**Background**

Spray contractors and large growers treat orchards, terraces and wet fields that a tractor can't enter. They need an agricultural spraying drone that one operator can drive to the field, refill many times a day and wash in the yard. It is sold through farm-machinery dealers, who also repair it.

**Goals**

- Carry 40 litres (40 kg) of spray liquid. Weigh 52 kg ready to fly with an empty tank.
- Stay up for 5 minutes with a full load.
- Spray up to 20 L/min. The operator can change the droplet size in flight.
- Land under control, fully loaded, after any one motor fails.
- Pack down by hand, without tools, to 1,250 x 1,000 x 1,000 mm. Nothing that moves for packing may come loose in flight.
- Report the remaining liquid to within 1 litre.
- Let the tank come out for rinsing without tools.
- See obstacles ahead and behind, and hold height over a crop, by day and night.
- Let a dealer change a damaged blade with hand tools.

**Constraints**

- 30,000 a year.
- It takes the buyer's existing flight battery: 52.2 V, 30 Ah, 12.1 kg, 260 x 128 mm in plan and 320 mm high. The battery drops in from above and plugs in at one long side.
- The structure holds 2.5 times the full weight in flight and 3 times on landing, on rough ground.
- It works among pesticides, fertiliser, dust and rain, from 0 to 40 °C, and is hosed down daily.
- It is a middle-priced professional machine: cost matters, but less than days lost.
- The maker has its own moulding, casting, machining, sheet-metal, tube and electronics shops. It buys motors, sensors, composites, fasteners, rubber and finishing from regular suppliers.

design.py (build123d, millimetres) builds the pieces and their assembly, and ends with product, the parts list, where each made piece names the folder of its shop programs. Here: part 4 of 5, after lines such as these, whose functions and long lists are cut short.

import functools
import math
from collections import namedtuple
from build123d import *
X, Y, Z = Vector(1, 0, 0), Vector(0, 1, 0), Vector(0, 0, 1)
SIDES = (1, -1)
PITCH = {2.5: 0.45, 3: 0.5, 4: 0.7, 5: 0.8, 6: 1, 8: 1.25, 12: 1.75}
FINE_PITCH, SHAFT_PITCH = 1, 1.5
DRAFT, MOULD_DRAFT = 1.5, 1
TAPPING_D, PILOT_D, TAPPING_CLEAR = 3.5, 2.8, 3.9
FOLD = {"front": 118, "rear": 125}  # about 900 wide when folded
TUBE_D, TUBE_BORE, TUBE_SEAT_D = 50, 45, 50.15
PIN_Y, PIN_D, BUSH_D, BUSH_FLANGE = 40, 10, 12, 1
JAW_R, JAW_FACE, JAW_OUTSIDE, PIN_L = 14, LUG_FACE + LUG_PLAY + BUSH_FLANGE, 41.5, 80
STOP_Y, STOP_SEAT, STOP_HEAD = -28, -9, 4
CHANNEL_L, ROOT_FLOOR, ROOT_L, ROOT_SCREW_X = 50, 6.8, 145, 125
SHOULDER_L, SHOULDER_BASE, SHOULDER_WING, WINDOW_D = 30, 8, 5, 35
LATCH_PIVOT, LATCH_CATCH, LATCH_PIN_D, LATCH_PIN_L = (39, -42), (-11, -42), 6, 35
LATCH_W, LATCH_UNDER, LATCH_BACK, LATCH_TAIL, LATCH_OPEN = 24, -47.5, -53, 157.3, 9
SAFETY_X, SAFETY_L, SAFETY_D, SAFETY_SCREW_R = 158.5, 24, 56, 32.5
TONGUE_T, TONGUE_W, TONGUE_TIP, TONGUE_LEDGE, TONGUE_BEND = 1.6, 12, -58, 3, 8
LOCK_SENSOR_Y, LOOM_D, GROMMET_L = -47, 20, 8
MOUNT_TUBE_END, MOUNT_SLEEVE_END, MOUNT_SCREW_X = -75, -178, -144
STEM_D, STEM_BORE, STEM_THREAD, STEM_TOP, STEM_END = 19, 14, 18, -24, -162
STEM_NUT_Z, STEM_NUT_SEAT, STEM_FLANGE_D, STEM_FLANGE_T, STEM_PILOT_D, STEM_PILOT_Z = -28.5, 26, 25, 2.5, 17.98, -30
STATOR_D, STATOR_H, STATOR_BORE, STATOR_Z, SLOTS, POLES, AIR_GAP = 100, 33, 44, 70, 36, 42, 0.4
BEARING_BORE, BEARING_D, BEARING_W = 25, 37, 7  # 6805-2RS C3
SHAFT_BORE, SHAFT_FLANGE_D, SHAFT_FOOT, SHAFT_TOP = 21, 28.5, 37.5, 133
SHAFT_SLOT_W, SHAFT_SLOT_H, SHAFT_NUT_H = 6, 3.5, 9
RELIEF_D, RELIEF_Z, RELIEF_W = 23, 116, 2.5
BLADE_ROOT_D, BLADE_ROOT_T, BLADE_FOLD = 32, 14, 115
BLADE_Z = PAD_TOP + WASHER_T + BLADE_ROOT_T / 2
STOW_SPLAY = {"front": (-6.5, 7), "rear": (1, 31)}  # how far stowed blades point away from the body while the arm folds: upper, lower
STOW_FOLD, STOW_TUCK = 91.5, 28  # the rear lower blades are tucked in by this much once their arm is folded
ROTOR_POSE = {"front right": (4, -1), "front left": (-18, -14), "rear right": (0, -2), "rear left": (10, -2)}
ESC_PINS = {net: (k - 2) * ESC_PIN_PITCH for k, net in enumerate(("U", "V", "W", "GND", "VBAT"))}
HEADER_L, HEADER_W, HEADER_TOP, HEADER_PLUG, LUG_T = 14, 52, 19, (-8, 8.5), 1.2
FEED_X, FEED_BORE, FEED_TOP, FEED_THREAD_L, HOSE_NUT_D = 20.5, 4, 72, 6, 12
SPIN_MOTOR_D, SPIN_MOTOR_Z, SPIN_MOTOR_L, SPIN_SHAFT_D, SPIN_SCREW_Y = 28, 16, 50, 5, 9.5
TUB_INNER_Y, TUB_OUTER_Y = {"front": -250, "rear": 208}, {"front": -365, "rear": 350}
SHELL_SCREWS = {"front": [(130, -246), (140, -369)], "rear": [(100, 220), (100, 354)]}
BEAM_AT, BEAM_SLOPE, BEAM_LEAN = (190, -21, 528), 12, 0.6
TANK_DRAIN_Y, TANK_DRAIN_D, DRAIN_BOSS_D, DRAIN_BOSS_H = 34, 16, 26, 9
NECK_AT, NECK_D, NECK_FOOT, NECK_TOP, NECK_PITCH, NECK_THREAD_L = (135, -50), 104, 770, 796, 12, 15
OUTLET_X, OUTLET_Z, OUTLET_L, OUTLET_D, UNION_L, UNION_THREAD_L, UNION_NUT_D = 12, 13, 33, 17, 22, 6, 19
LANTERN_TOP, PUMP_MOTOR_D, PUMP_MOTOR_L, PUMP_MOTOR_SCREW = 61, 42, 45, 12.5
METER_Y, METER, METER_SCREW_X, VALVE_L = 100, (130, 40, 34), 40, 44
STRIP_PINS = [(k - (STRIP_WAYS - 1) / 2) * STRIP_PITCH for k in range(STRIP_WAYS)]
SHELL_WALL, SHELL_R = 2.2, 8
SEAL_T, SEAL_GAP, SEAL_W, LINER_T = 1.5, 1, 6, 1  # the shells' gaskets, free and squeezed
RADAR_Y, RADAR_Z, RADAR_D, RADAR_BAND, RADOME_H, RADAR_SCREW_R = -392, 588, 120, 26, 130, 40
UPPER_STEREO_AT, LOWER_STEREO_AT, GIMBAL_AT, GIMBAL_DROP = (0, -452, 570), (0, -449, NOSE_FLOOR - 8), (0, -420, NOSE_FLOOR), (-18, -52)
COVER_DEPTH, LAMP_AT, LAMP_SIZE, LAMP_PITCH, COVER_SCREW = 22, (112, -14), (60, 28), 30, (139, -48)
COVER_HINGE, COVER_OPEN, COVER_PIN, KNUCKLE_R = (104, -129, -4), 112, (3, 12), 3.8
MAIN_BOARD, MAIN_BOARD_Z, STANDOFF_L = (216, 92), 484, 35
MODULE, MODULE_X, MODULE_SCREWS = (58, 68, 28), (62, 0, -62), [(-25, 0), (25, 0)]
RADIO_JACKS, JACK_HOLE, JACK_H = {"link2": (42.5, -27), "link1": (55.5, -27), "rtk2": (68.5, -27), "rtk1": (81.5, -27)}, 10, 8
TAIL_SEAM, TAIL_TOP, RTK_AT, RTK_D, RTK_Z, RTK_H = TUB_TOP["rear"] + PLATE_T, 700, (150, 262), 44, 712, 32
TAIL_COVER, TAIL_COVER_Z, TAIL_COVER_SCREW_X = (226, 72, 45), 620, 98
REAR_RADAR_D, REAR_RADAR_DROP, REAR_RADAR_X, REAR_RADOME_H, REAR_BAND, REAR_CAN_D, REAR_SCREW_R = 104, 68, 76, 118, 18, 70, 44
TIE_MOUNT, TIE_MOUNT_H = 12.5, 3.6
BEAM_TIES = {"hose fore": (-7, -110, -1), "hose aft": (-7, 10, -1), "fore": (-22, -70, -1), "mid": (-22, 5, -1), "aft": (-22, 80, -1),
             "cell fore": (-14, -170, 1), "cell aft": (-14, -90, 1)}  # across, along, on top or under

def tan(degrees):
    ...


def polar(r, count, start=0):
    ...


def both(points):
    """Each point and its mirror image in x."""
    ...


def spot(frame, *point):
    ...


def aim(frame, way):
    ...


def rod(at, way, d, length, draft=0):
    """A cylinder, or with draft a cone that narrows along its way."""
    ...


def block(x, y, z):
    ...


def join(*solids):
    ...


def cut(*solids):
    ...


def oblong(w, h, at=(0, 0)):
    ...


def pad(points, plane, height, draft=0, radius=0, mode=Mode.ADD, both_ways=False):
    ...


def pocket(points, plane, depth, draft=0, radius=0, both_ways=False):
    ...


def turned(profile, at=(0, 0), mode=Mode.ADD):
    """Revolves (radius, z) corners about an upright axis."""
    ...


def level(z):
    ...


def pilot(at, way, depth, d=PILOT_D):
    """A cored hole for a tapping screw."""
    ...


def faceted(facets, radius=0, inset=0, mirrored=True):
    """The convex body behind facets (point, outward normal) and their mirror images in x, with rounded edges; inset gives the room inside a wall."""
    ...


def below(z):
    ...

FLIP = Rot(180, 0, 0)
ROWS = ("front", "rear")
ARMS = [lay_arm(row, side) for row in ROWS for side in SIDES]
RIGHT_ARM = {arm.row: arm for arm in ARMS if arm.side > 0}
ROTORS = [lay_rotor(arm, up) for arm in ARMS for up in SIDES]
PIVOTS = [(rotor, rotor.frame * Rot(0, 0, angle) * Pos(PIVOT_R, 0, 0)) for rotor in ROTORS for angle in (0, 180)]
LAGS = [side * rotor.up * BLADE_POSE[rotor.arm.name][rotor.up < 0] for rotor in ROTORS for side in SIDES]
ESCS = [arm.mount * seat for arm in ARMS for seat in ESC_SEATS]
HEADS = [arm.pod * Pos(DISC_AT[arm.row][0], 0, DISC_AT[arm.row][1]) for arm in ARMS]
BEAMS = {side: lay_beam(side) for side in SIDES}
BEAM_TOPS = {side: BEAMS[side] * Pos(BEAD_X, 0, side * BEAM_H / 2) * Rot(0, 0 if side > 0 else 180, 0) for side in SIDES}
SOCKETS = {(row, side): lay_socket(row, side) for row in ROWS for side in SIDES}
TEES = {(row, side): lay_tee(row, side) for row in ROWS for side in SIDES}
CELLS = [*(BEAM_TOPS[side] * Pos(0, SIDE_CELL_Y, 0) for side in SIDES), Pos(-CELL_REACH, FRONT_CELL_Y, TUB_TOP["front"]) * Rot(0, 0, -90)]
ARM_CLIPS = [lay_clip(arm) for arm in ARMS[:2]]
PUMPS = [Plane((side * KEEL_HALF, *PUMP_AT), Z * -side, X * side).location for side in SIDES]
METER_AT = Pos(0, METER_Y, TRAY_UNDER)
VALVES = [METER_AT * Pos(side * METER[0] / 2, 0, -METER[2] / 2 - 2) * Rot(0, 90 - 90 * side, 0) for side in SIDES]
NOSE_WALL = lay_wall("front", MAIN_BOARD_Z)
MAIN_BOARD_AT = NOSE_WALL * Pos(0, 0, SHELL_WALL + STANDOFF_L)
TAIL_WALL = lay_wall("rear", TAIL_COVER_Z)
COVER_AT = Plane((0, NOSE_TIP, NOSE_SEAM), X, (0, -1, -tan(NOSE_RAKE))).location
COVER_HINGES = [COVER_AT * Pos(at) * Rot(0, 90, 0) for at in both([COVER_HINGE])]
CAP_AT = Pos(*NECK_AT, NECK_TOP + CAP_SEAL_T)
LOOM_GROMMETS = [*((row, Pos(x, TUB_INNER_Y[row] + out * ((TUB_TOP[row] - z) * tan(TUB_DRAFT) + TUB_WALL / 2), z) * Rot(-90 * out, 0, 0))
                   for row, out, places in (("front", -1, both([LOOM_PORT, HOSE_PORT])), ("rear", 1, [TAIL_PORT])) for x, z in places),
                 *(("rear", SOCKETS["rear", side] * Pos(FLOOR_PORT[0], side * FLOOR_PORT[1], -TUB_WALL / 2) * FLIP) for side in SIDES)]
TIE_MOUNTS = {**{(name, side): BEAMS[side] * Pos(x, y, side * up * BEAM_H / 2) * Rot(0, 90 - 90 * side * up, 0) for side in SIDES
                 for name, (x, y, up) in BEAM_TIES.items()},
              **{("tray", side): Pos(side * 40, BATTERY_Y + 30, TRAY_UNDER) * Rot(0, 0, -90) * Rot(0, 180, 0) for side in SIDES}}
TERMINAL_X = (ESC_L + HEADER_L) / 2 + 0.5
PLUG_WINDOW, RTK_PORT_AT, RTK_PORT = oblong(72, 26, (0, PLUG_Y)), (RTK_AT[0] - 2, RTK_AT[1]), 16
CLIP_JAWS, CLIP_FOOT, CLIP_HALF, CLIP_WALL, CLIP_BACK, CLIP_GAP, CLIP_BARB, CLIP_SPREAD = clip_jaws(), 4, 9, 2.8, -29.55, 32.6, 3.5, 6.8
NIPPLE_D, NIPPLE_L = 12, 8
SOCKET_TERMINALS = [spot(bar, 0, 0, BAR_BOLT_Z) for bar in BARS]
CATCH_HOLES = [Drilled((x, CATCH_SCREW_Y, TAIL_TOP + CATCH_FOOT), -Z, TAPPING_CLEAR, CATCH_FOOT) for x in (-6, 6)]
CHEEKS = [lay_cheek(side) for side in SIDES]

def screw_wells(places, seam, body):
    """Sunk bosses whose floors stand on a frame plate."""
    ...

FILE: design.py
@functools.cache
def tail_body(inset):
    with BuildPart() as tail:
        join(faceted([((0, TUB_INNER_Y["rear"] + 1, TAIL_SEAM), (0, -1, 0.05)), ((0, 372, TAIL_SEAM), (0, 1, 0.3)), ((186, 0, TAIL_SEAM), (1, 0, 0.2)), ((186, 285, TAIL_SEAM), (1, 0.8, 0.4)),
                      ((0, 0, TAIL_TOP), Z), ((0, 305, TAIL_TOP), (0, 0.2, 1)), ((0, 0, TAIL_SEAM - 30), -Z)], SHELL_R, inset))
        for at in both([RTK_AT]):
            turned([(0, TAIL_TOP - 10), (RTK_D / 2 + 3.5 - inset, TAIL_TOP - 10), (RTK_D / 2 + 2 - inset, RTK_Z - inset), (0, RTK_Z - inset)], at)
    return tail.part


def make_tail_hood():
    with BuildPart() as hood:
        add(tail_body(0))
        cut(tail_body(SHELL_WALL))
        cut(below(TAIL_SEAM), *(rod((x, y, RTK_Z), -Z, 12.4, 3) for x, y in both([RTK_AT])))
        pocket(PLUG_WINDOW, level(TAIL_TOP), -3, radius=3)
        screw_wells(both(SHELL_SCREWS["rear"]), TAIL_SEAM, tail_body(SHELL_WALL / 2))
        for hole in CATCH_HOLES:
            join(rod((*hole.at[:2], TAIL_TOP - 1), -Z, 7.5, 12, MOULD_DRAFT))
            cut(pilot((*hole.at[:2], TAIL_TOP), -Z, 11.5))
    return hood.part


@functools.cache
def tail_cover_body(inset):
    width, height, depth = TAIL_COVER
    return faceted([((width / 2, 0, 0), (1, 0, 0.15)), ((0, height / 2, 0), (0, 1, 0.25)), ((0, -height / 2, 0), (0, -1, 0.4)), ((0, 0, depth), Z), ((0, 0, -20), -Z)], SHELL_R, inset)


def make_rear_cover():
    """A ribbed tray over the window through which the battery socket's bolts and data plug are reached."""
    with BuildPart() as cover:
        add(tail_cover_body(0))
        cut(tail_cover_body(SHELL_WALL), below(SEAL_GAP))
        for x in (-60, -30, 0, 30, 60):
            rib = pad(oblong(1.4, TAIL_COVER[1], (x, 0)), level(TAIL_COVER[2]), -8, MOULD_DRAFT, mode=Mode.PRIVATE)
            add(rib & tail_cover_body(SHELL_WALL / 2))
        screw_wells(both([(TAIL_COVER_SCREW_X, 0)]), 0, tail_cover_body(SHELL_WALL / 2))
    return cover.part


def make_rtk_antenna():
    with BuildPart() as antenna:
        turned([(0, -10), (6, -10), (6, 0), (RTK_D / 2, 0), (RTK_D / 2 - 2, RTK_H, 4), (0, RTK_H)])
    return antenna.part


# ---------------------------------------------------------------- standard parts

def key_socket(across, top, depth):
    pocket(polar(across / math.sqrt(3), 6), level(top), -depth)


def cap_screw(d, length):
    """ISO 4762."""
    head, key = {2.5: (4.5, 2), 3: (5.5, 2.5), 4: (7, 3), 5: (8.5, 4), 6: (10, 5)}[d]
    with BuildPart() as screw:
        turned([(0, -length), (d / 2, -length), (d / 2, 0), (head / 2, 0), (head / 2, d), (0, d)])
        key_socket(key, d, d / 2)
    return screw.part


def button_screw(d, length):
    """ISO 7380."""
    head, key = {3: (5.7, 2), 4: (7.6, 2.5), 5: (9.5, 3), 6: (10.5, 4), 8: (14, 5)}[d]
    with BuildPart() as screw:
        turned([(0, -length), (d / 2, -length), (d / 2, 0), (head / 2, 0), (head / 2, 0.1 * d), (0.38 * head, 0.38 * d), (0.65 * key, 0.55 * d), (0, 0.55 * d)])
        key_socket(key, 0.55 * d, 0.35 * d)
    return screw.part


def tapping_screw(length, d=TAPPING_D):
    r, high = {2.9: (2.75, 2.4), 3.5: (3.3, 2.9)}[d]
    with BuildPart() as screw:
        turned([(0, -length), (0.1 * d, -length), (d / 2, 0.8 * d - length), (d / 2, 0), (r, 0), (r, high - 1.2), (r - 1.1, high), (0, high)])
        key_socket(d - 1, high, 1.5)
    return screw.part


def hex_nut(d, across, height):
    with BuildPart() as nut:
        pad(polar(across / math.sqrt(3), 6), Plane.XY, height)
        cut(rod((0, 0, 0), Z, d, height))
    return nut.part


def nylon_insert_nut(d):
    """ISO 7040."""
    across, body, height = {3: (5.5, 2.4, 4), 4: (7, 3.2, 5), 5: (8, 4.7, 6.2), 8: (13, 6.8, 9.2)}[d]
    with BuildPart() as nut:
        add(hex_nut(d, across, body))
        turned([(d / 2, body), (0.47 * across, body), (0.4 * across, height), (d / 2, height)])
    return nut.part


def dowel(d, length):
    with BuildPart() as pin:
        turned([(0, 0), (d / 2 - 0.4, 0), (d / 2, 0.8), (d / 2, length - 0.8), (d / 2 - 0.4, length), (0, length)])
    return pin.part


def flanged_sleeve(bore, outside, length, flange, thickness, floor=0):
    """The flange stands on z = 0 and the sleeve hangs below it; floor closes its end."""
    with BuildPart() as sleeve:
        turned([(0, -length), (outside / 2, -length), (outside / 2, 0), (flange / 2, 0), (flange / 2, thickness), (0, thickness)])
        cut(rod((0, 0, floor - length), Z, bore, length + thickness))
    return sleeve.part


def grommet(hole, bore, panel):
    """z from the panel's near face."""
    r, flange = hole / 2, hole / 2 + 2
    with BuildPart() as ring:
        turned([(r, 0), (flange, 0, 0.8), (flange, 2, 0.8), (bore / 2, 2, 0.4), (bore / 2, -panel - 2, 0.4), (flange, -panel - 2, 0.8), (flange, -panel, 0.8), (r, -panel)])
    return ring.part


def make_hinge_pin():
    """ISO 7379; z from the end of its shoulder."""
    with BuildPart() as pin:
        turned([(0, -13), (4, -13), (4, 0), (PIN_D / 2 - 0.02, 0), (PIN_D / 2 - 0.02, PIN_L + 0.1), (8, PIN_L + 0.1), (8, PIN_L + 6), (7, PIN_L + 7), (0, PIN_L + 7)])
        key_socket(5, PIN_L + 7, 4)
    return pin.part


def make_stop_screw():
    """ISO 4017."""
    with BuildPart() as screw:
        pad(polar(10 / math.sqrt(3), 6), Plane.XY, STOP_HEAD)
        join(rod((0, 0, 0), -Z, 6, 16))
    return screw.part


def make_lock_sensor():
    with BuildPart() as sensor:
        turned([(0, 0), (3, 0), (3, 14), (0, 14)])
    return sensor.part


def make_tie_mount():
    with BuildPart() as mount:
        pad(oblong(TIE_MOUNT, TIE_MOUNT), Plane.XY, 0.8, radius=1.5)
        pad(oblong(4, 9), Plane.XY, TIE_MOUNT_H)
        cut(block((-3, 3), (-2.5, 2.5), (0.8, TIE_MOUNT_H - 1)))
    return mount.part


def make_standoff():
    with BuildPart() as standoff:
        pad(polar(5.5 / math.sqrt(3), 6), Plane.XY, STANDOFF_L)
        join(rod((0, 0, 0), -Z, 3, 8))
        cut(rod((0, 0, STANDOFF_L), -Z, 3, 9))
    return standoff.part


# ---------------------------------------------------------------- copies, bodies and order

def driven(at, way):
    """The place of a screw whose head bears at a point and whose shank goes in along way."""
    return Plane(Vector(at), z_dir=-Vector(way)).location


def nth(k, *names):
    """The copies that belong to the k-th arm, rotor or pump; (name, count) where it has several."""
    counted = [(name, 1) if isinstance(name, str) else name for name in names]
    return [f"{name}-{k * count + i + 1}" for name, count in counted for i in range(count)]


def every(name, count):
    return nth(0, (name, count))


def tube_of(k):
    return f"{ARMS[k].row.capitalize()} arm tube-{k % 2 + 1}"


def lance_of(k):
    return [f"{ARMS[k].row.capitalize()} lance {half}-{k % 2 + 1}" for half in ("shell", "back")]


def blade_of(k):
    sense = PIVOTS[k][0].sense
    return f"Blade {'CCW' if sense > 0 else 'CW'}-{sum(rotor.sense == sense for rotor, _ in PIVOTS[:k + 1])}"


def pod_shell_at(arm, front):
    return arm.pod * (FLIP if (arm.side > 0) == front else Location())


def bodies():
    moving = {"frame": ["Front frame-1"], "camera": ["Pilot camera-1"], "filler cap": ["Tank cap-1", "Vent knob-1", "Knob screw-1", "Flap washer-1", "Vent flap-1", "Cap seal-1"],
              "front cover": ["Front cover-1", "Cover liner-1", *every("Lamp", 2), *every("Lamp lens", 4)], **{name: nth(k, "Cover bolt") for k, name in enumerate(BOLT_NAMES)}}
    for k, arm in enumerate(ARMS):
        moving[f"{arm.name} arm"] = [tube_of(k), *lance_of(k), *nth(
            k, "Arm root", "Hinge pin", "Hinge washer", "Hinge nut", "Latch pin", "Latch spring", "Safety catch", "Safety screw", "Safety nut", ("Tube screw", 4), ("Tube washer", 4),
            "Motor mount", "Pod grommet", "Stem", "Stem nut", "Pod front shell", "Pod back shell", ("Pod screw", 2),
            ("Stator carrier", 2), ("Stator", 2), ("Bearing outer ring", 4), ("Foot screw", 8), ("Controller case", 2), ("Controller lid", 2), ("Controller lens", 2),
            ("Controller board", 2), ("Controller header", 2), ("Thermal pad", 2), ("Controller screw", 8), ("Lance screw", 4), "Atomizer shell", "Check valve", "Atomizer motor", ("Atomizer screw", 2))]
        moving[f"{arm.name} latch"] = nth(k, "Latch lever")
        moving[f"{arm.name} disc"] = nth(k, "Atomizer shaft", "Atomizer disc", "Disc nut")
    for k, rotor in enumerate(ROTORS):
        moving[f"{rotor.name} rotor"] = nth(k, "Rotor bell", "Magnet ring", "Motor shaft", ("Bearing inner ring", 2), "Bearing spacer", "Shaft nut", "Blade clamp", ("Clamp screw", 2),
                                            ("Blade bolt", 2), ("Blade sleeve", 2), ("Blade spring", 2), ("Blade washer", 4)) + nth(k // 2, "Hub cap") * (rotor.up > 0)
    for k, (rotor, _) in enumerate(PIVOTS):
        moving[f"{rotor.name} blade {k % 2 + 1}"] = [blade_of(k)]
    for k, name in enumerate(PUMP_NAMES):
        moving[name] = nth(k, "Pump shaft", "Outer magnet", "Inner magnet", "Impeller", "Impeller bush")  # two rotors that the magnets keep in step
    return moving


def joins():
    pairs = [["Front radome-1", "Front radar-1", "glue"], ["Rear radome-1", "Rear radar-1", "glue"], ["Radar ring-1", "Cross tube-2", "clamp"], ["Radar stay-1", "Cross tube-2", "clamp"],
             ["Cap seal-1", "Tank cap-1", "press"], ["Float seal-1", "Tank-1", "press"], ["Float switch-1", "Float seal-1", "press"],
             *([part, "Power board-1", "solder"] for part in nth(0, ("Busbar", 2), ("Terminal strip", 2))), *([gasket, "Battery socket-1", "glue"] for gasket in every("Socket gasket", 2)),
             *([gasket, "Nose shell-1", "glue"] for gasket in nth(0, "Hood gasket", "Front cover gasket")), ["Rear cover gasket-1", "Rear frame-1", "glue"],
             *(["Cover liner-1", part, "glue"] for part in nth(0, "Front cover", ("Lamp", 2))), *([seal, "Hood gasket-1", "glue"] for seal in every("Cable seal", 3)),
             ["Battery-1", "Battery latch-1", "snap"],  # lifted out after every flight
             *([*nth(k, "Load button", "Tank seat"), "rests"] for k in range(3)), *([*nth(k, "Tank pin", "Tank seat"), "snap"] for k in range(2)),
             *([fitting, "Tank-1", "weld"] for fitting in nth(0, ("Tank seat", 3), "Drain boss", "Tank handle")), *([nut, "Tank-1", "crimp"] for nut in every("Rivet nut", 4)),
             *([nut, "Nose shell-1", "crimp"] for nut in every("Cover nut", 2)), *([pin, "Nose shell-1", "press"] for pin in every("Cover pin", 2)),
             *([ring, "Rear plate-1", "snap"] for ring in every("Plate grommet", 2)),
             *([*nth(k, "Loom grommet"), f"{row.capitalize()} frame-1", "snap"] for k, (row, _) in enumerate(LOOM_GROMMETS))]
    for k in range(2):
        pairs += [[*nth(k, "Lamp"), "Front cover-1", "glue"], [*nth(k, "Inner magnet", "Impeller"), "glue"], [*nth(k, "Outer magnet", "Pump shaft"), "glue"],
                  [*nth(k, "Impeller bush", "Impeller"), "press"], [*nth(k, "Thrust ring", "Pump housing"), "glue"],
                  *([mount, *nth(k, "Side beam"), "glue"] for mount in nth(k, ("Tie mount", len(BEAM_TIES)))), [*nth(2 * len(BEAM_TIES) + k, "Tie mount"), "Battery tray-1", "glue"]]
    for k in range(4):
        pairs += [*([tube_of(k), fitting, "glue"] for fitting in nth(k, "Arm root", "Motor mount")), [*nth(k, "Latch pin", "Arm root"), "press"],
                  *([pressed, *nth(k, "Shoulder"), "press"] for pressed in nth(k, "Catch pin", ("Hinge bush", 2))), [*nth(k, "Hub cap"), *nth(2 * k, "Blade clamp"), "snap"],
                  *([half, gripped, "clamp"] for half in lance_of(k) for gripped in nth(k, "Stem", "Atomizer shell")),
                  [*nth(k, "Tee clamp"), *nth(k % 2, "Landing hoop"), "clamp"], [*nth(k, "Safety catch"), tube_of(k), "clamp"],
                  *([pressed, f"{ARMS[k].row.capitalize()} frame-1", "press"] for pressed in nth(k, "Frame grommet", ("Shoulder dowel", 2))), [*nth(k, "Pod grommet", "Motor mount"), "press"]]
    for k in range(8):
        pairs += [[*nth(k, *names), "glue"] for names in (("Stator", "Stator carrier"), ("Magnet ring", "Rotor bell"), ("Controller header", "Controller lid"))]
        pairs += [[bonded, *nth(k, "Controller case"), "glue"] for bonded in nth(k, "Controller lens", "Thermal pad", "Controller header", "Controller lid")]
        pairs += [[*nth(k, "Controller header", "Controller board"), "solder"]]
        pairs += [[ring, *nth(k, "Stator carrier"), "press"] for ring in nth(k, ("Bearing outer ring", 2))]
    return pairs


def hinge(name, on, frame, moves=None, **more):
    return {"name": name, "type": "hinge", "on": on, "moves": moves or name, "at": frame.position, "axis": aim(frame, Z), **more}

def stowed(arm):
    """Joint values that lay an arm's four blades back along it and lift its latch."""
    values = {f"{arm.name} safety": TONGUE_BEND, f"{arm.name} latch": LATCH_OPEN}
    for k, (rotor, _) in enumerate(PIVOTS):
        if rotor.arm is arm:
            splay = rotor.up * arm.hand * STOW_SPLAY[arm.row][rotor.up < 0]
            values |= {f"{rotor.name} rotor": 90 + splay - rotor.up * ROTOR_POSE[arm.name][rotor.up < 0], f"{rotor.name} blade {k % 2 + 1}": STOW_FOLD * SIDES[k % 2] - LAGS[k]}
    return values


def prongs(arm):
    return [f"{arm.name} clip {name}" for name in ("upper", "lower")]


def limbs():
    """The tongues of the safety catches, and the prongs of the arm clips, which the arm spreads as it goes in."""
    (x, y, _), root = CLIP_JAWS.origin, -SAFETY_D / 2 - 2
    tongues = [{"name": f"{arm.name} safety", "of": f"Safety catch-{k + 1}", "box": [[-TONGUE_W, TONGUE_TIP - 1, -5], [TONGUE_W, root, 5]],
                "at": spot(arm.hinge, SAFETY_X, root, 0), "axis": aim(arm.hinge, Z), "range": [0, TONGUE_BEND]} for k, arm in enumerate(ARMS)]
    jaws = [{"name": name, "of": f"Arm clip-{k + 1}", "box": [[x + CLIP_BACK + 8, y + up * 36 - 12, -10], [x + 25, y + up * 36 + 12, 10]],
             "at": spot(place * CLIP_JAWS.location, CLIP_BACK + 6, up * (CLIP_GAP + CLIP_WALL / 2), 0), "axis": aim(place, Z * up), "range": [0, CLIP_SPREAD]}
            for k, place in enumerate(ARM_CLIPS) for name, up in zip(prongs(ARMS[k]), SIDES)]
    return tongues + jaws


def stops():
    ends = [{"joint": "front cover", "at": COVER_OPEN, "between": ["Front cover-1", "Nose shell-1"]}]
    for k, arm in enumerate(ARMS):
        ends += [{"joint": f"{arm.name} fold", "at": at, "between": nth(k, "Arm root", stop)} for at, stop in ((0, "Stop screw"), (FOLD[arm.row], "Arm clip" if arm.row == "front" else "Shoulder"))]
    return ends


def joints():
    axes = [hinge("camera tilt", "frame", Pos(GIMBAL_AT) * Pos(0, *GIMBAL_DROP) * Rot(0, 90, 0), "camera", range=[-15, 90]),
            hinge("filler cap", "frame", CAP_AT, pitch=NECK_PITCH, range=[0, 540], comes_out=True) | {"type": "screw"},
            *(hinge(name, "frame", COVER_AT * Pos(x, y, 0), pitch=PITCH[4], range=[0, BOLT_OUT], comes_out=True) | {"type": "screw"} for name, (x, y) in zip(BOLT_NAMES, both([COVER_SCREW]))),
            hinge("front cover", "frame", COVER_HINGES[0], range=[0, COVER_OPEN], after=dict.fromkeys(BOLT_NAMES, BOLT_OUT), holds_by=["Cover bolt-1", "Front cover-1"])]
    for k, (arm, head) in enumerate(zip(ARMS, HEADS)):
        other = ARMS[(k + 2) % 4]
        first = stowed(other) | stowed(arm) | ({f"{other.name} fold": FOLD["front"]} if arm.row == "rear" else dict.fromkeys(prongs(arm), CLIP_SPREAD))
        axes += [hinge(f"{arm.name} fold", "frame", arm.hinge * Pos(0, PIN_Y, 0), f"{arm.name} arm", range=[0, FOLD[arm.row]], after=first, holds_by=nth(k, "Latch lever", "Catch pin")),
                 hinge(f"{arm.name} latch", f"{arm.name} arm", arm.hinge * Pos(*LATCH_PIVOT, 0), range=[0, LATCH_OPEN], after={f"{arm.name} safety": TONGUE_BEND}),
                 hinge(f"{arm.name} disc", f"{arm.name} arm", head)]
    axes += [hinge(f"{rotor.name} rotor", f"{rotor.arm.name} arm", rotor.stator * Pos(0, 0, STATOR_Z)) for rotor in ROTORS]
    axes += [hinge(f"{rotor.name} blade {k % 2 + 1}", f"{rotor.name} rotor", pivot * Pos(0, 0, BLADE_Z), range=[-BLADE_FOLD - LAGS[k], BLADE_FOLD - LAGS[k]],
                   holds_by=[f"Blade washer-{2 * k + 2}", blade_of(k)])
             for k, (rotor, pivot) in enumerate(PIVOTS)]
    return axes + [hinge(name, "frame", pump * Pos(0, 0, LANTERN_TOP)) for name, pump in zip(PUMP_NAMES, PUMPS)]


def drives():
    return [*({"joint": f"{rotor.name} rotor", "by": nth(k, "Stator", "Magnet ring"), "rated": 12, "peak": 19, "speed": 15000} for k, rotor in enumerate(ROTORS)),
            *({"joint": f"{arm.name} disc", "by": nth(k, "Atomizer motor", "Atomizer shaft"), "rated": 0.15, "peak": 0.3, "speed": 60000} for k, arm in enumerate(ARMS)),
            *({"joint": name, "by": nth(k, "Pump motor", "Pump shaft"), "rated": 0.12, "peak": 0.24, "speed": 60000} for k, name in enumerate(PUMP_NAMES)),
            {"joint": "camera tilt", "by": ["Gimbal fork-1", "Pilot camera-1"], "rated": 0.04, "peak": 0.08, "speed": 60}]


def put(copies, way=None, travel=40, frame=Location()):
    step = {"put": [copies] if isinstance(copies, str) else copies}
    return step if way is None else step | {"from": aim(frame, way), "travel": travel}


def aside(name, steps, *way):
    """Builds a group on the bench, then fits it."""
    return [{"group": name, "steps": steps}, put(f"@{name}", *way)]


def gear_steps():
    hoops = []
    for k, side in enumerate(SIDES):
        hoops.append([put(nth(k, "Landing hoop"))])
        for n, socket in ((k, SOCKETS["front", side]), (k + 2, SOCKETS["rear", side])):
            hoops[k] += [put(nth(n, "Tee clamp"), -Z, 360, socket), put(nth(n, "Leg socket"), -Z, 60, socket), put(nth(n, "Leg bolt"), -Y, 50, socket), put(nth(n, "Leg nut"), Y, 15, socket)]
    radar = [put("Rear radar-1"), put("Rear radome-1", -X, 130), {"put": ["Radar ring-1"], "path": [[43, 0, 0], [0, 0, 12], [60, 0, 0]]}, put(nth(1, ("Radar screw", 3)), X, 70), put("Cross tube-2", X, 320), put("Radar stay-1", -X, 150),
             put(every("Collar screw", 3), -Y, 25), put(every("Collar nut", 3), Y, 15)]
    steps = [*hoops[0], put("Cross tube-1", -X, 60), *aside("rear radar", radar, -X, 60), *aside("left hoop", hoops[1], -X, 60)]
    for k, tee in enumerate(TEES.values()):
        steps += [put(nth(k, ("Tee screw", 2), "Tee bolt"), Z, 40, tee), put(nth(k, ("Tee nut", 3)), -Z, 20, tee)]
    return steps


def frame_steps():
    steps = [put("Front frame-1")]
    for k, side in enumerate(SIDES):
        steps += [put(nth(k, "Side beam"), Y, 80, BEAMS[side]), put(nth(k, ("Beam screw", 4)), X, 20, BEAMS[side])]
    steps += [put("Rear frame-1", (0, 1, tan(BEAM_SLOPE)), 80)]
    for k, side in enumerate(SIDES):
        steps += [put(copies, X, 20, BEAMS[side]) for copies in (nth(k + 2, ("Beam screw", 4)), nth(k, "Arm clip"), nth(k, ("Clip sleeve", 2)), nth(k, ("Clip screw", 2)))]
        steps += [put(mount, Z * up, 20) for mount, (_, _, up) in zip(nth(k, ("Tie mount", len(BEAM_TIES))), BEAM_TIES.values())]
    steps += aside("landing gear", gear_steps(), -Z, 60) + [put(nth(n, ("Socket screw", 3)), Z, 60, socket) for n, socket in enumerate(SOCKETS.values())]
    for k, cell in enumerate(CELLS):
        steps += [put(nth(k, "Load cell", "Load button"), Z, 30, cell), put(nth(k, ("Cell screw", 2)), Z, 40, cell)]
    for k, arm in enumerate(ARMS):
        upper, lower = nth(k, ("Hinge bush", 2))
        shoulder = [put(nth(k, "Shoulder")), put(upper, -Z, 15, arm.hinge), put(lower, Z, 15, arm.hinge), *(put(part, -X, 20, arm.hinge) for part in nth(k, "Lock sensor", "Sensor nut"))]
        shoulder += [put(part, X, 25, arm.hinge) for part in nth(k, "Stop nut", "Stop screw")]
        steps += [put(nth(k, "Frame grommet", ("Shoulder dowel", 2)), X, 20, arm.hinge), *aside(f"{arm.name} shoulder", shoulder, X, 40, arm.hinge)]
        steps += [put(nth(k, (name, 4)), X, 50, arm.hinge) for name in ("Shoulder washer", "Shoulder screw")]
    return steps + aside("power board", [put("Power board-1"), put(nth(0, ("Busbar", 2), ("Terminal strip", 2)), Z)], Z, 120) + [put(every("Power board screw", 4), Z, 80)]


def arm_steps(k, arm):
    steps = [put(nth(k, "Motor mount")), put(nth(k, "Pod grommet"), -X, 130, arm.mount), put(tube_of(k), -X, 130, arm.mount), put(nth(k, "Safety catch"), -X, 130, arm.hinge),
             put(nth(k, "Arm root"), -X, 120, arm.hinge), put(nth(k, "Safety screw"), -Y, 25, arm.hinge), put(nth(k, "Safety nut"), Y, 15, arm.hinge)]
    ribs = [(frame, side) for frame in (arm.hinge, arm.mount) for side in SIDES]
    steps += [put(copy, Z * side, 15, frame) for name in ("Tube washer", "Tube screw") for copy, (frame, side) in zip(nth(k, (name, 4)), ribs)]
    steps += [put(nth(k, "Latch spring"), -Y, 25, arm.hinge), put(nth(k, "Latch lever"), -Y, 30, arm.hinge), put(nth(k, "Latch pin"), Z, 60, arm.hinge)]
    steps += [put(nth(k, "Stem"), -Z, 40, arm.pod), put(nth(k, "Stem nut"), Z, 70, arm.pod)]
    for n in (2 * k, 2 * k + 1):
        rotor, esc = ROTORS[n], ESCS[n]
        bearings = [nth(2 * n + i, "Bearing outer ring", "Bearing inner ring") for i in range(2)]
        stack = [(bearings[0], -Z), (nth(n, "Motor shaft"), -Z), (nth(n, "Bearing spacer"), Z), (bearings[1], Z), (nth(n, "Stator"), Z)]
        stator = [put(nth(n, "Stator carrier")), *(put(copies, way, 100, rotor.stator) for copies, way in stack)]
        steps += aside(f"{rotor.name} stator", stator, Z, 140, rotor.stator) + [put(nth(n, ("Foot screw", 4)), Z, 90, rotor.stator)]
        steps += aside(f"{rotor.name} bell", [put(nth(n, "Rotor bell")), put(nth(n, "Magnet ring"), -Z, 20, rotor.stator)], Z, 110, rotor.stator) + [put(nth(n, "Shaft nut"), Z, 60, rotor.stator)]
        board = aside(f"{rotor.name} board", [put(nth(n, "Controller board")), put(nth(n, "Controller header"), -Z, 20, esc)], -Z, 30, esc)
        controller = [put(nth(n, "Controller case")), put(nth(n, "Controller lens"), -X, 20, esc), put(nth(n, "Thermal pad"), -Z, 30, esc), *board, put(nth(n, "Controller lid"), -Z, 30, esc)]
        steps += aside(f"{rotor.name} controller", controller, Z, 70, esc) + [put(nth(n, ("Controller screw", 4)), Z, 45, esc)]
    pin = [put(nth(k, "Hinge pin"), Z * arm.hand, 100, arm.hinge), *(put(copy, Z * -arm.hand, 20, arm.hinge) for copy in nth(k, "Hinge washer", "Hinge nut"))]
    return [*aside(f"{arm.name} arm", steps, X, 60, arm.hinge), *pin, put(nth(k, "Catch pin"), Z * arm.hand, 60, arm.hinge)]


def pod_steps(k, arm):
    front, (shell, back) = pod_shell_at(arm, True), lance_of(k)
    steps = [put(nth(k, "Pod back shell"), -Y, 100, front), put(nth(k, "Pod front shell"), Y, 100, front), put(nth(k, ("Pod screw", 2)), Y, 80, front)]
    for n in (2 * k, 2 * k + 1):
        washers = nth(n, ("Blade washer", 4))
        stack = [nth(n, ("Blade sleeve", 2)), washers[::2], [blade_of(2 * n), blade_of(2 * n + 1)], washers[1::2], nth(n, ("Blade spring", 2)), nth(n, "Blade clamp"),
                 nth(n, ("Blade bolt", 2), ("Clamp screw", 2))]
        steps += [put(layer, Z, 60, ROTORS[n].stator) for layer in stack]
    atomizer = [put(nth(k, "Atomizer shell")), put(nth(k, "Check valve"), Z, 20, arm.pod), put(nth(k, "Atomizer motor", "Atomizer shaft"), Z, 80, arm.pod),
                *(put(nth(k, part), -Z, 30, arm.pod) for part in (("Atomizer screw", 2), "Atomizer disc", "Disc nut"))]
    return steps + [put(nth(k, "Hub cap"), Z, 20, arm.pod), put(back, Y, 40, arm.pod), *aside(f"{arm.name} atomizer", atomizer, -Y, 60, arm.pod), put(shell, -Y, 40, arm.pod), put(nth(k, ("Lance screw", 4)), -Y, 40, arm.pod)]


def nose_steps():
    shell = [put("Nose shell-1"), put(every("Cover nut", 2), Z, 20, COVER_AT), put(every("Aerial", 2), -Z), put(every("Aerial nut", 2), Z), put("Stereo camera-2", -Z), put(nth(1, ("Stereo screw", 2)), -Z),
             put(["Gimbal fork-1", "Pilot camera-1"], -Z), put(every("Gimbal screw", 2), -Z)]
    for k, cheek in enumerate(CHEEKS):
        shell += [put(nth(k, "Nose cheek"), Z, 20, cheek), put(nth(k, ("Cheek screw", 2)), -Z, 20, cheek)]
    board = [put("Distribution board-1"), put(list(MODULES), -Z, 20, NOSE_WALL), put(every("Module screw", 6), Z, 20, NOSE_WALL)]
    return [*aside("nose shell", shell, Z, 60, NOSE_WALL), put(every("Nose screw", 2) + every("Standoff", 6), Z, 30, NOSE_WALL),
            {"group": "distribution board", "steps": board}, {"put": ["@distribution board"], "path": [[0, -32, 0], [0, 0, 130]]}, put(every("Board screw", 6), Z, 20, NOSE_WALL)]


def tank_steps():
    tank = [put("Tank-1"), put(nth(0, ("Tank seat", 3), "Drain boss"), -Z, 20), put("Drain plug-1", -Z), put("Tank handle-1", Z), put("Float seal-1", Y), put("Float switch-1", Y, 60)]
    for k, (name, place) in enumerate(zip(PUMP_NAMES, PUMPS)):
        impeller = [put(nth(k, "Impeller")), put(nth(k, "Impeller bush"), -Z, 40, place), put(nth(k, "Inner magnet"), Z, 40, place)]
        housing = [put(nth(k, "Pump housing")), put(nth(k, "Thrust ring"), Z, 30, place), put(nth(k, "Hose union"), Y)]
        pump = [put(nth(k, "Pump motor", "Pump shaft")), *(put(nth(k, part), -Z, 60, place) for part in ("Pump lantern", ("Pump motor screw", 2), "Outer magnet", "Pump cup", "Pump spindle", "Pump seal")),
                *aside(f"{name} impeller", impeller, -Z, 50, place), *aside(f"{name} housing", housing, -Z, 40, place), put(nth(k, ("Pump screw", 4)), Z, 40, place)]
        tank += [put(nth(k, ("Rivet nut", 2), "Strainer"), Z, 60, place), put(nth(k, "Pump gasket"), Z, 20, place), *aside(name, pump, Z, 40, place), put(nth(k, ("Pump foot screw", 2)), Z, 40, place)]
    cap = [put("Tank cap-1"), put("Vent knob-1", Z), *(put(copy, -Z) for copy in nth(0, "Cap seal", "Vent flap", "Flap washer", "Knob screw"))]
    tank += [{"group": "cap", "steps": cap}, put("@cap", Z, 30) | {"lead": NECK_PITCH, "at": CAP_AT.position}]
    meter = [put("Flow meter-1"), *(put(nth(k, "Solenoid valve"), X * side) for k, side in enumerate(SIDES))]
    tray = [put("Battery tray-1"), put(nth(len(BEAM_TIES), ("Tie mount", 2)), -Z), *aside("flow meter", meter, -Z), put(every("Meter screw", 2), Z)]
    return [*aside("battery bay", tray, Z, 350), *(put(nth(k, ("Tray screw", 2)), Z, 20, BEAM_TOPS[side]) for k, side in enumerate(SIDES)),
            *aside("tank", tank, Z, 500), *(put(nth(k, "Tank pin"), X * side) for k, side in enumerate(SIDES))]


def closing_steps():
    hood = [put("Nose hood-1"), {"put": ["Stereo camera-1"], "path": [[0, 9, 0], [0, 0, -50]]}, put(nth(0, ("Stereo screw", 2)), -Z), put("Front radar-1", Z), put(nth(0, ("Radar screw", 3)), -Z), put("Front radome-1", Z, 140)]
    cover = [put("Front cover-1"), put(every("Lamp", 2), Z, 30, COVER_AT), put(every("Lamp lens", 4), Z, 20, COVER_AT), put("Cover liner-1", -Z, 20, COVER_AT)]
    tail = [put("Tail hood-1"), put(every("RTK antenna", 2) + ["Battery latch-1"], Z), put(every("Battery latch screw", 2), Z, 80), put(every("Antenna nut", 2), -Z, 60)]
    socket = [put("Battery socket-1"), put("Socket gasket-1", -Z, 60), put("Socket gasket-2", Z)]
    grommets = [put(nth(k, "Loom grommet"), Z, 10, place) for k, (_, place) in enumerate(LOOM_GROMMETS)]
    return [*grommets, put(["Front plate-1", "Rear plate-1"], Z, 80), put(every("Plate screw", 8) + every("Post screw", 8) + every("Plate grommet", 2), Z, 20),
            *aside("battery socket", socket, Z, 60), put(every("Flange screw", 4), Z), put(every("Busbar washer", 2), Y, 20), put(every("Busbar bolt", 2), Y, 30),
            put("Rear cover gasket-1", Z, 10, TAIL_WALL), put("Front cover gasket-1", Z, 10, COVER_AT), put("Hood gasket-1", Z, 10), put(every("Cable seal", 3), Z, 10),
            *aside("tail hood", tail, Z, 80), put(nth(1, ("Hood screw", 4)), Z, 60),
            put("Rear cover-1", Z, 60, TAIL_WALL), put(every("Rear cover screw", 2), Z, 60, TAIL_WALL), *aside("nose hood", hood, Z, 60), put(nth(0, ("Hood screw", 4)), Z, 80),
            *aside("front cover", cover, Z, 40, COVER_AT), *(put(nth(k, "Cover pin"), X * side, 15) for k, side in enumerate(SIDES)), put(every("Cover bolt", 2), Z, 40, COVER_AT)]


def order():
    arms = [step for k, arm in enumerate(ARMS) for step in arm_steps(k, arm)]
    pods = [step for k, arm in enumerate(ARMS) for step in pod_steps(k, arm)]
    return [*frame_steps(), *arms, *nose_steps(), *closing_steps(), *tank_steps(), *pods, put("Battery-1", Z, 400)]


def show():
    def spraying(turns):
        return ({f"{rotor.name} rotor": 360 * turns * rotor.sense * rotor.up for rotor in ROTORS} | {f"{arm.name} disc": -1080 * turns for arm in ARMS} | {name: 720 * turns for name in PUMP_NAMES})

    flung_out = {f"{rotor.name} blade {k % 2 + 1}": -LAGS[k] for k, (rotor, _) in enumerate(PIVOTS)}
    parked = {name: value + spraying(4).get(name, 0) for arm in ARMS for name, value in stowed(arm).items()}
    freed = {f"{arm.name} safety": TONGUE_BEND for arm in ARMS}
    spread = {name: CLIP_SPREAD for arm in ARMS[:2] for name in prongs(arm)}
    front, rear = ({f"{arm.name} fold": FOLD[row] for arm in ARMS if arm.row == row} for row in ROWS)
    tucked = {f"{arm.name} lower rotor": parked[f"{arm.name} lower rotor"] + arm.hand * STOW_TUCK for arm in ARMS[2:]}
    return [{"move": spraying(2) | flung_out | {"camera tilt": 70}, "seconds": 2, "steady": True}, {"move": spraying(4) | {"camera tilt": 0}, "seconds": 2, "steady": True},
            {"move": freed, "seconds": 0.3}, {"move": parked | spread, "seconds": 1}, {"move": front, "seconds": 1},
            {"move": rear | dict.fromkeys(spread, 0), "seconds": 1}, {"move": tucked, "seconds": 0.5}]


PUMP_NAMES, BOLT_NAMES, BOLT_OUT = ("right pump", "left pump"), ("right cover bolt", "left cover bolt"), 11 * 360
MODULES = ("Radio module-1", "Avionics module-1", "Spray module-1")


def made(name, material, finish, **more):
    return {name: {"folder": name.lower().replace(" ", "_"), "material": material, "finish": finish, **more}}


def bought(names, what, **more):
    return {name: {"bought": what, **more} for name in names.split(", ")}


def thread(d, start, end, male=False, pitch=None):
    return {"male": male, "d": d, "pitch": pitch or PITCH[d], "from": start, "to": end}


def pieces():
    # Screws are stainless or black zinc-nickel plated, and every thread in metal has a locking patch or a lock nut
    cast, nylon, black, grey, powder = "aluminium A380", "PA6-GF30", "#1d1e20 plastic", "#8b929b plastic", "#1b1c1e paint"
    dark, wetted = {"finish": "blackened steel"}, {"finish": "stainless steel", "material": "stainless steel 316"}
    motor, gimbal = "frameless outrunner motor set, stator 100 x 33, 36N42P, 48 rpm/V, 52 V 4000 W", "pilot camera on a brushless gimbal motor 12 V 3 W"
    spinner, pump = "sealed brushless motor 28 x 50 with driver, 52 V 180 W", "sealed brushless motor 42 x 45 with driver, 52 V 150 W"
    coupling, weigher = "magnet coupling 0.35 N m: steel cup and sheathed NdFeB ring magnet", "beam load cell 50 kg with overload stop and captive swivel button"
    meter, drain = "two-channel electromagnetic flow meter 12 V 1 W, with screw-in solenoid valves 12 V 5 W and hose nuts", "spin-weld tank fitting M16 x 1.5 with sealed wing plug"
    entries = [
        *(made(name, cast, powder) for name in ("Front frame", "Rear frame", "Shoulder", "Arm root", "Motor mount", "Latch lever", "Leg socket", "Tee clamp", "Stator carrier", "Rotor bell", "Blade clamp", "Controller case")),
        made("Stem", "aluminium 7075-T6", "black anodised aluminium", threads=[thread(STEM_THREAD, (0, 0, STEM_TOP), (0, 0, STEM_PILOT_Z), True, FINE_PITCH)]),
        made("Motor shaft", "stainless steel 303", "stainless steel", threads=[thread(BEARING_BORE, (0, 0, SHAFT_TOP), (0, 0, RELIEF_Z + RELIEF_W), True, SHAFT_PITCH)]),
        made("Bearing spacer", "aluminium 6061-T6", "aluminium"),
        *(made(name, "aluminium 5052-H32", powder) for name in ("Front plate", "Rear plate")),
        *(made(name, "aluminium 6063-T6", powder) for name in ("Side beam", "Landing hoop", "Cross tube")),
        made("Latch spring", "stainless steel 304", "stainless steel"),
        *(made(name, nylon, black) for name in ("Pod front shell", "Pod back shell", "Front lance shell", "Front lance back", "Rear lance shell", "Rear lance back", "Controller lid",
                                                "Radar ring", "Radar stay", "Battery tray", "Battery latch", "Pump lantern")),
        *(made(name, nylon, "#dfe8f2 plastic") for name in ("Blade CW", "Blade CCW")),
        *(made(name, "PBT-GF30", black) for name in ("Atomizer shell", "Atomizer disc", "Pump housing", "Pump cup", "Impeller")),
        *(made(name, "PP", black) for name in ("Tank cap", "Vent knob")), made("Hub cap", "TPE", "black rubber"), *(made(name, "acetal (POM)", black) for name in ("Arm clip", "Safety catch")),
        *(made(name, "ASA", grey) for name in ("Nose hood", "Nose shell", "Nose cheek", "Front cover", "Tail hood", "Rear cover", "Front radome")),
        made("Rear radome", "ASA", "#b4b8c0 plastic"), made("Controller lens", "PC", "clear"),
        *(made(name, "HDPE", "#d5dde8 plastic") for name in ("Tank", "Tank seat", "Tank handle")),
        *(made(name, "rubber FKM", "black rubber") for name in ("Cap seal", "Vent flap")), made("Pump gasket", "foam", "black rubber"),  # closed-cell fluororubber foam
        made("Thermal pad", "silicone", "grey rubber"), made("Busbar", "copper", "tin"), made("Cover liner", "PC", black),
        *(made(name, "foam", "black rubber") for name in ("Socket gasket", "Hood gasket")), *(made(name, "foam", "#2a8fd8 plastic") for name in ("Front cover gasket", "Rear cover gasket")),  # closed-cell silicone
        *(made(name, "FR4", "green") for name in ("Controller board", "Power board", "Distribution board")),
        *(bought(f"{row.capitalize()} arm tube", f"roll-wrapped carbon fibre tube 50 x 45 x {RIGHT_ARM[row].length + MOUNT_TUBE_END - CHANNEL_L:.0f}, drilled", finish="#26272a plastic", material="carbon fibre", grams=grams)
          for row, grams in zip(ROWS, (354, 349))),
        bought("Stator", motor, finish="copper", material="electrical steel M270-35A", grams=820), bought("Magnet ring", motor, finish=powder, material="mild steel S235", grams=375),
        bought("Bearing outer ring, Bearing inner ring", "BEARING 6805"),
        bought("Controller header", "sealed right-angle board header, five M4 screw terminals 100 A and an M8 socket", finish=black, material="PBT-GF30 V0", grams=34),
        bought("Shaft nut", "self-locking slotted bearing nut with nylon ring, M25 x 1.5, 38 x 9", finish="zinc steel", material="steel C45", grams=32,
               threads=[thread(BEARING_BORE, (0, 0, 0), (0, 0, SHAFT_NUT_H), pitch=SHAFT_PITCH)]),
        bought("Stem nut", "slotted round nut M18 x 1, 24 x 4, stainless", finish="stainless steel", material="stainless steel 303", grams=6,
               threads=[thread(STEM_THREAD, (0, 0, 0), (0, 0, 4), pitch=FINE_PITCH)]),
        bought("Blade sleeve", "spacer sleeve 8.2 x 12 x 16, stainless", finish="stainless steel", material="stainless steel 304", grams=8),
        bought("Clip sleeve", "spacer sleeve 6.2 x 8 x 4, stainless", finish="stainless steel", material="stainless steel 304", grams=0.6),
        bought("Blade washer", "acetal thrust washer 12.2 x 28 x 0.5", finish="white plastic", material="acetal (POM)", grams=0.4),
        bought("Blade spring", "stainless disc spring 25 x 12.2 x 0.7, compressed", finish="stainless steel", material="stainless spring steel 301", grams=2),
        bought("Hinge bush", "flanged composite bush 10 x 12 x 7, flange 18", finish="zinc steel", material="mild steel S235", grams=3),
        *(bought(name, f"split rubber grommet for a {d} mm bore, {LOOM_D} inside, {GROMMET_L} long", finish="black rubber", material="rubber EPDM", grams=grams)
          for name, d, grams in (("Frame grommet", WINDOW_D, 7), ("Pod grommet", TUBE_BORE, 12))),
        bought("Loom grommet", "rubber grommet for a 20 mm hole, 20 x 15, 3 mm panel", finish="black rubber", material="rubber EPDM", grams=2),
        bought("Plate grommet", "rubber grommet for a 16 mm hole, 16 x 12, 1.5 mm panel", finish="black rubber", material="rubber EPDM", grams=1),
        bought("Tie mount", "self-adhesive cable tie mount 12.5 x 12.5", finish=black, material="PA6", grams=0.3),
        bought("Hinge pin", "shoulder screw 10 x 80, M8, ISO 7379, 12.9", material="alloy steel 12.9", grams=63, threads=[thread(8, (0, 0, 0), (0, 0, -13), True)], **dark),
        bought("Latch pin, Catch pin", "ISO2338 6x35", **wetted), bought("Shoulder dowel", "ISO2338 5x14", **wetted), bought("Stop screw", "ISO4017 M6x16", **wetted),
        bought("Cover pin", "coiled spring pin ISO 8751 3 x 12, light duty, stainless", finish="stainless steel", material="stainless steel 420", grams=0.3),
        bought("Pump spindle", "ground alumina ceramic rod 4 x 41", finish="white plastic", material="ceramic", grams=2),
        bought("Thrust ring", "lapped alumina ceramic thrust ring 10 x 4 x 2", finish="white plastic", material="ceramic", grams=0.5),
        bought("Impeller bush", "flanged carbon-graphite bush 4 x 7 x 30, flange 10", finish=black, material="graphite", grams=1.5),
        bought("Hose union", "hose union M12 with face seal, cap nut for 12 x 9 hose", finish=black, material="PP", grams=5, threads=[thread(12, (0, 0, 0), (0, 0, -UNION_THREAD_L), True)]),
        bought("Pump foot screw", "tall knurled thumb screw M5 x 20, stainless", grams=18, threads=[thread(5, (0, 0, 0), (0, 0, -20), True)], **wetted),
        bought("Drain boss", drain, finish="#d5dde8 plastic", material="HDPE", grams=3, threads=[thread(TANK_DRAIN_D, (0, 0, 0), (0, 0, DRAIN_BOSS_H), pitch=SHAFT_PITCH)]),
        bought("Drain plug", drain, finish=black, material="PP", grams=4, threads=[thread(TANK_DRAIN_D, (0, 0, 0), (0, 0, 1 - DRAIN_BOSS_H), True, SHAFT_PITCH)]),
        bought("Tank pin", "ball lock pin 4 x 26 with button head, stainless", grams=7, **wetted),
        bought("Lock sensor", "inductive proximity sensor M6 x 14 for all metals, range 2 mm, 12 V", finish="stainless steel", grams=3, threads=[thread(6, (0, 0, 0), (0, 0, 14), True)]),
        bought("Atomizer motor", spinner, finish=powder, grams=66, threads=[thread(2.5, (0, side * SPIN_SCREW_Y, SPIN_MOTOR_Z), (0, side * SPIN_SCREW_Y, SPIN_MOTOR_Z + 6)) for side in SIDES]),
        bought("Atomizer shaft", spinner, finish="stainless steel", grams=7, threads=[thread(4, (0, 0, 0.3), (0, 0, -6), True)]),
        bought("Check valve", "anti-drip check valve 0.5 bar, M8 with face seal, cap nut for 8 x 6 hose", finish=black, material="PP", grams=3, threads=[thread(8, (0, 0, 0), (0, 0, -FEED_THREAD_L), True)]),
        bought("Pump motor", pump, finish=powder, grams=230, threads=[thread(3, (side * PUMP_MOTOR_SCREW, 0, LANTERN_TOP), (side * PUMP_MOTOR_SCREW, 0, LANTERN_TOP + 7)) for side in SIDES]),
        bought("Pump shaft", pump, finish="stainless steel", grams=10), bought("Outer magnet", coupling, finish="zinc steel", material="mild steel S235", grams=110),
        bought("Inner magnet", coupling, finish=black, grams=30),
        bought("Pump seal", "ORING 50x2", material="rubber FKM"), bought("Strainer", "thimble strainer 25 x 36, stainless mesh", finish="stainless steel", material="stainless steel 316", grams=8),
        bought("Rivet nut", "closed-end rivet nut M5 with under-head seal, stainless", finish="stainless steel", material="stainless steel 316", grams=3, threads=[thread(5, (0, 0, 1), (0, 0, -11))]),
        bought("Cover nut", "rivet nut M4, stainless", finish="stainless steel", material="stainless steel 304", grams=1.3, threads=[thread(4, (0, 0, 0.8), (0, 0, -8))]),
        bought("Float switch", "reed float switch, side mounted from outside", finish=black, material="PP", grams=12),
        bought("Float seal", "top-hat rubber grommet for a 22 mm hole", finish="black rubber", material="rubber FKM", grams=5),
        bought("Flow meter", meter, finish=black, material="PP", grams=230, threads=[*(thread(4, (side * METER_SCREW_X, 0, 0), (side * METER_SCREW_X, 0, -9)) for side in SIDES),
               *(thread(NIPPLE_D, *(spot(METER_AT.inverse() * valve, -x, 0, 0) for x in (0, NIPPLE_L + 3))) for valve in VALVES)]),
        bought("Solenoid valve", meter, finish=black, material="PP", grams=90, threads=[thread(NIPPLE_D, (0, 0, 0), (-NIPPLE_L, 0, 0), True)]),
        bought("Load cell", weigher, finish="aluminium", material="aluminium 7075-T6", grams=28), bought("Load button", weigher, finish="stainless steel", material="stainless steel 304", grams=22),
        bought("Battery", "14S lithium flight battery 52.22 V 30 Ah with BMS protection, fuse, thermistor and power switch", finish="#5c6068 plastic", grams=12100),
        bought("Battery socket", "flanged blade battery connector 60 V 500 A with floating contacts and M6 terminals", finish=black, material="PBT-GF30 V0", grams=230,
               threads=[thread(6, at, at - Y * 12) for at in SOCKET_TERMINALS]),
        bought("Terminal strip", "board barrier strip, eight M4 screw terminals 100 A", finish=black, material="PBT-GF30 V0", grams=48),
        bought("Cable seal", "split rubber cable entry grommet for a 3.5 mm cable", finish="black rubber", material="rubber EPDM", grams=0.7),
        bought("Front radar", "rotating phased-array radar 52 V 15 W", finish="#3c4046 paint", grams=480, threads=[thread(4, (x, y, 0), (x, y, 10)) for x, y in polar(RADAR_SCREW_R, 3, 30)]),
        bought("Rear radar", "rear and downward phased-array radar 52 V 12 W", finish=powder, grams=420, threads=[thread(4, (x, y, 0), (x, y, 10)) for x, y in polar(REAR_SCREW_R, 3, 30)]),
        bought("Stereo camera", "stereo camera module, base 132, 12 V 3 W", finish=black, grams=50),
        bought("Gimbal fork", gimbal, finish=black, grams=45), bought("Pilot camera", gimbal, finish=black, grams=45),
        bought("Lamp", "twin LED spotlight 12 V 6 W", finish=black, grams=28), bought("Lamp lens", "twin LED spotlight 12 V 6 W", finish="chrome", material="acrylic", grams=1.5),
        bought("Aerial", "stub aerial 2.4 and 5.8 GHz, M6 stud", finish=black, grams=8, threads=[thread(6, (0, 0, 0), (0, 0, 8), True)]),
        bought("RTK antenna", "helical GNSS antenna 44 x 32, M12 x 1 stud", finish=grey, grams=30, threads=[thread(12, (0, 0, 0), (0, 0, -10), True, FINE_PITCH)]),
        *(bought(name[:-2], what, finish="#3c4046 paint", grams=120, threads=[thread(3, (x, y, 0), (x, y, -9)) for x, y in MODULE_SCREWS])
          for name, what in zip(MODULES, ("radio link and RTK receiver module 12 V 6 W", "flight controller module with IMU and barometer 12 V 8 W", "spray control module 12 V 2 W"))),
        bought("Standoff", "hexagon standoff M3 x 35, male and female", finish="zinc steel", material="free-cutting steel 11SMnPb30", grams=7,
               threads=[thread(3, (0, 0, 0), (0, 0, -8), True), thread(3, (0, 0, STANDOFF_L), (0, 0, STANDOFF_L - 9))]),
        bought("Beam screw", "ISO7380 M6x12"), bought("Clip screw", "ISO7380 M6x16"), bought("Tray screw", "ISO7380 M5x12"), bought("Tube screw, Post screw", "ISO7380 M5x10"),
        bought("Plate screw, Nose screw", "ISO7380 M4x8"), bought("Meter screw, Radar screw", "ISO7380 M4x10"),
        bought("Blade bolt", "ISO7380 M8x35"), bought("Clamp screw", "ISO7380 M5x35", **dark), bought("Board screw, Module screw, Power board screw, Pump motor screw", "ISO7380 M3x8"),
        bought("Hood screw, Cover bolt", "ISO4762 M4x10"), bought("Rear cover screw", "ISO4762 M4x8"), bought("Shoulder screw", "ISO7380 M8x20", **dark), bought("Foot screw", "ISO4762 M5x12"),
        bought("Socket screw", "ISO4762 M5x14"), bought("Cell screw", "ISO4762 M5x25"), bought("Leg bolt", "ISO4762 M5x45"), bought("Tee screw, Flange screw", "ISO4762 M4x16"),
        bought("Busbar bolt", "ISO4762 M6x14"), bought("Busbar washer", "ISO7089 M6"),
        bought("Tee bolt", "ISO4762 M4x35"), bought("Collar screw, Safety screw", "ISO4762 M3x16"), bought("Controller screw", "ISO4762 M3x30", **dark), bought("Atomizer screw", "ISO4762 M2.5x6", **wetted),
        bought("Hinge nut", "ISO7040 M8"), bought("Leg nut", "ISO7040 M5"), bought("Tee nut, Disc nut", "ISO10511 M4", **wetted), bought("Collar nut, Safety nut", "ISO10511 M3"),
        bought("Aerial nut, Sensor nut, Stop nut", "ISO4035 M6"), bought("Antenna nut", "ISO4035 M12x1"), bought("Hinge washer, Shoulder washer", "ISO7089 M8"), bought("Tube washer", "ISO7089 M5"), bought("Flap washer", "ISO7089 M4", **wetted),
        bought("Pod screw", "TAPPING 3.5x16", **dark), bought("Pump screw, Knob screw, Battery latch screw", "TAPPING 3.5x16", **wetted), bought("Lance screw, Stereo screw, Gimbal screw", "TAPPING 3.5x13"),
        bought("Cheek screw", "TAPPING 2.9x13")]
    return {name: entry for group in entries for name, entry in group.items()}


# ---------------------------------------------------------------- wiring

def spray_nets(unit):
    return [f"+52V_{unit}", "GND", f"{unit}_PWM"]


def motor_nets(code, name):
    """Each arm is a CAN line of its own, ended in its two controllers; each controller also has a pulse throttle to fall back on."""
    return [f"{code}_CANH", f"{code}_CANL", "GND", f"{code}_{name.upper()}"]


def radar_nets(unit):
    return [f"+52V_{unit}", "GND", "RADAR_H", "RADAR_L"]


ARM_CODES, DECKS = ("FR", "FL", "RR", "RL"), ("upper", "lower")
# Plugs of the distribution board: kind, place, and the nets of each cable in the order of the pins
MAIN_PLUGS = {
    "J1": ("XT60", (97, -13), {"supply": ["GND", "+52V"]}),
    **{f"J{k + 2}": ("Micro-Fit", at, {"spinner": spray_nets(code), **{f"{name}_bus": motor_nets(code, name) for name in DECKS}, "lock": ["+12V_LOCKS", "GND", f"{code}_LOCK"]})
       for k, (code, at) in enumerate(zip(ARM_CODES, both([(82, 13), (60, 28)])))},
    "J6": ("Micro-Fit", (-70, -18), {"pump1": spray_nets("PUMP1"), "pump2": spray_nets("PUMP2"), "meter": ["+12V_SPRAY", "GND", "FLOW1", "FLOW2"],
                                     "valve1": ["+12V_SPRAY", "VALVE1"], "valve2": ["+12V_SPRAY", "VALVE2"], "float": ["LEVEL", "GND"]}),
    "J7": ("Micro-Fit", (68, -13), {"radar": radar_nets("RADAR2"), "battery": ["BMS_H", "BMS_L", "GND"], "flight": ["+52V_FLIGHT", "GND"]}),
    "J8": ("Micro-Fit", (0, 14), {"Front radar-1": radar_nets("RADAR1")}),
    **{f"J{k + 9}": ("JST GH", at, {unit: ["+12V_CAMERAS", "GND", f"VIDEO{k + 1}_P", f"VIDEO{k + 1}_N"]})
       for k, (unit, at) in enumerate((("Stereo camera-1", (22, 24)), ("Stereo camera-2", (-12, -9)), ("Gimbal fork-1", (12, -14))))},
    **{f"J{k + 12}": ("JST GH", (x, 40), {f"Load cell-{k + 1}": ["EXCITE", "GND", f"CELL{k + 1}_P", f"CELL{k + 1}_N"]}) for k, x in enumerate((96, -96, -38))},
    **{f"J{k + 15}": ("JST GH", at, {f"Lamp-{k + 1}": ["+12V_LAMPS", "LAMPS"]}) for k, at in enumerate(both([(42, 12)]))}}
# Where each speed controller's wires land on the power board's strips
POWER_TERMINALS = [(arm.side, {"GND": STRIP_PINS[way], "VBAT": STRIP_PINS[way + 1]}) for arm in ARMS for way in ((4, 6) if arm.row == "front" else (0, 2))]
POWER_AUX, POWER_FLIGHT = (0, 2), (0, 22)
CORE_COLOURS = {"+52V": "red", "+12V": "orange", "GND": "black", "VBAT": "red", "U": "blue", "V": "yellow", "W": "brown"}
AMPS = {"motor": 52, "phase": 60, "spinner": 3.5, "pump": 2.9, "supply": 21}  # at the drives' rated torque
HOSE, PUMP_HOSE = {"kind": "black PU hose 8x6", "d": 8}, {"kind": "black PU hose 12x9", "d": 12}


def end(on, by, frame, at, out, **more):
    return {"on": on, "by": by, "at": spot(frame, *at), "out": aim(frame, out), **more}


def hold(frame, at, along, **more):
    return {"at": spot(frame, *at), "along": aim(frame, along), **more}


def main_plug(ref, **more):
    return {"board": "Distribution board-1", "ref": ref, "keyed": "label and length", **more}


def cable(ref, unit, mm2=0.14, amps=0.3, to=None):
    """The cable from a plug of the distribution board to one of the units that it serves."""
    groups, cores = MAIN_PLUGS[ref][2], []
    first = sum(len(nets) for nets in list(groups.values())[:list(groups).index(unit)])
    for i, net in enumerate(groups[unit]):
        rail = net.split("_")[0]
        cores.append([net, str(first + i + 1), str(i + 1), CORE_COLOURS.get(rail, ("white", "blue")[i % 2]), amps if rail in CORE_COLOURS else 0.05])
    return {"kind": f"{len(cores)}x{mm2} twisted cable", "d": round(1.8 + 2.2 * math.sqrt(len(cores) * mm2), 1), "from": ref, "to": to or unit, "cores": cores}


def coax(start, finish):
    return {"kind": "coax RG316", "d": 2.5, "from": start, "to": finish}


def radio_jack(name):
    return end("Radio module-1", "SMA", MAIN_BOARD_AT, (*RADIO_JACKS[name], JACK_H), Z, keyed="label and length")


def lugs(on, frame, places, out):
    """Narrow 10 mm2 tube lugs under the screws of a header or a strip."""
    middle = sum(map(Vector, places.values()), Vector()) / len(places)
    return end(on, "ring M4", frame, middle, out, row=aim(frame, Z), pins={net: spot(frame, *at) for net, at in places.items()}, mm2=10, amps=70)


def header_lugs(n, nets):
    return lugs(f"Controller header-{n + 1}", ESCS[n], {net: (TERMINAL_X, ESC_PINS[net], HEADER_TOP) for net in nets}, X)


def mount_tie(name, side, bundle):
    return hold(TIE_MOUNTS[name, side], (0, 0, TIE_MOUNT_H + bundle / 2), Y, tie=f"Tie mount-{list(TIE_MOUNTS).index((name, side)) + 1}")


def braided(*via):
    return {"via": via, "cover": "braid"}


# Where hose and cable part inside a lance, and their way there
LANCE_FORK = {"front": ((-24, 0, -190), (-1, 0, -0.15)), "rear": ((-22, 0, -225), (-0.45, 0, -0.9))}
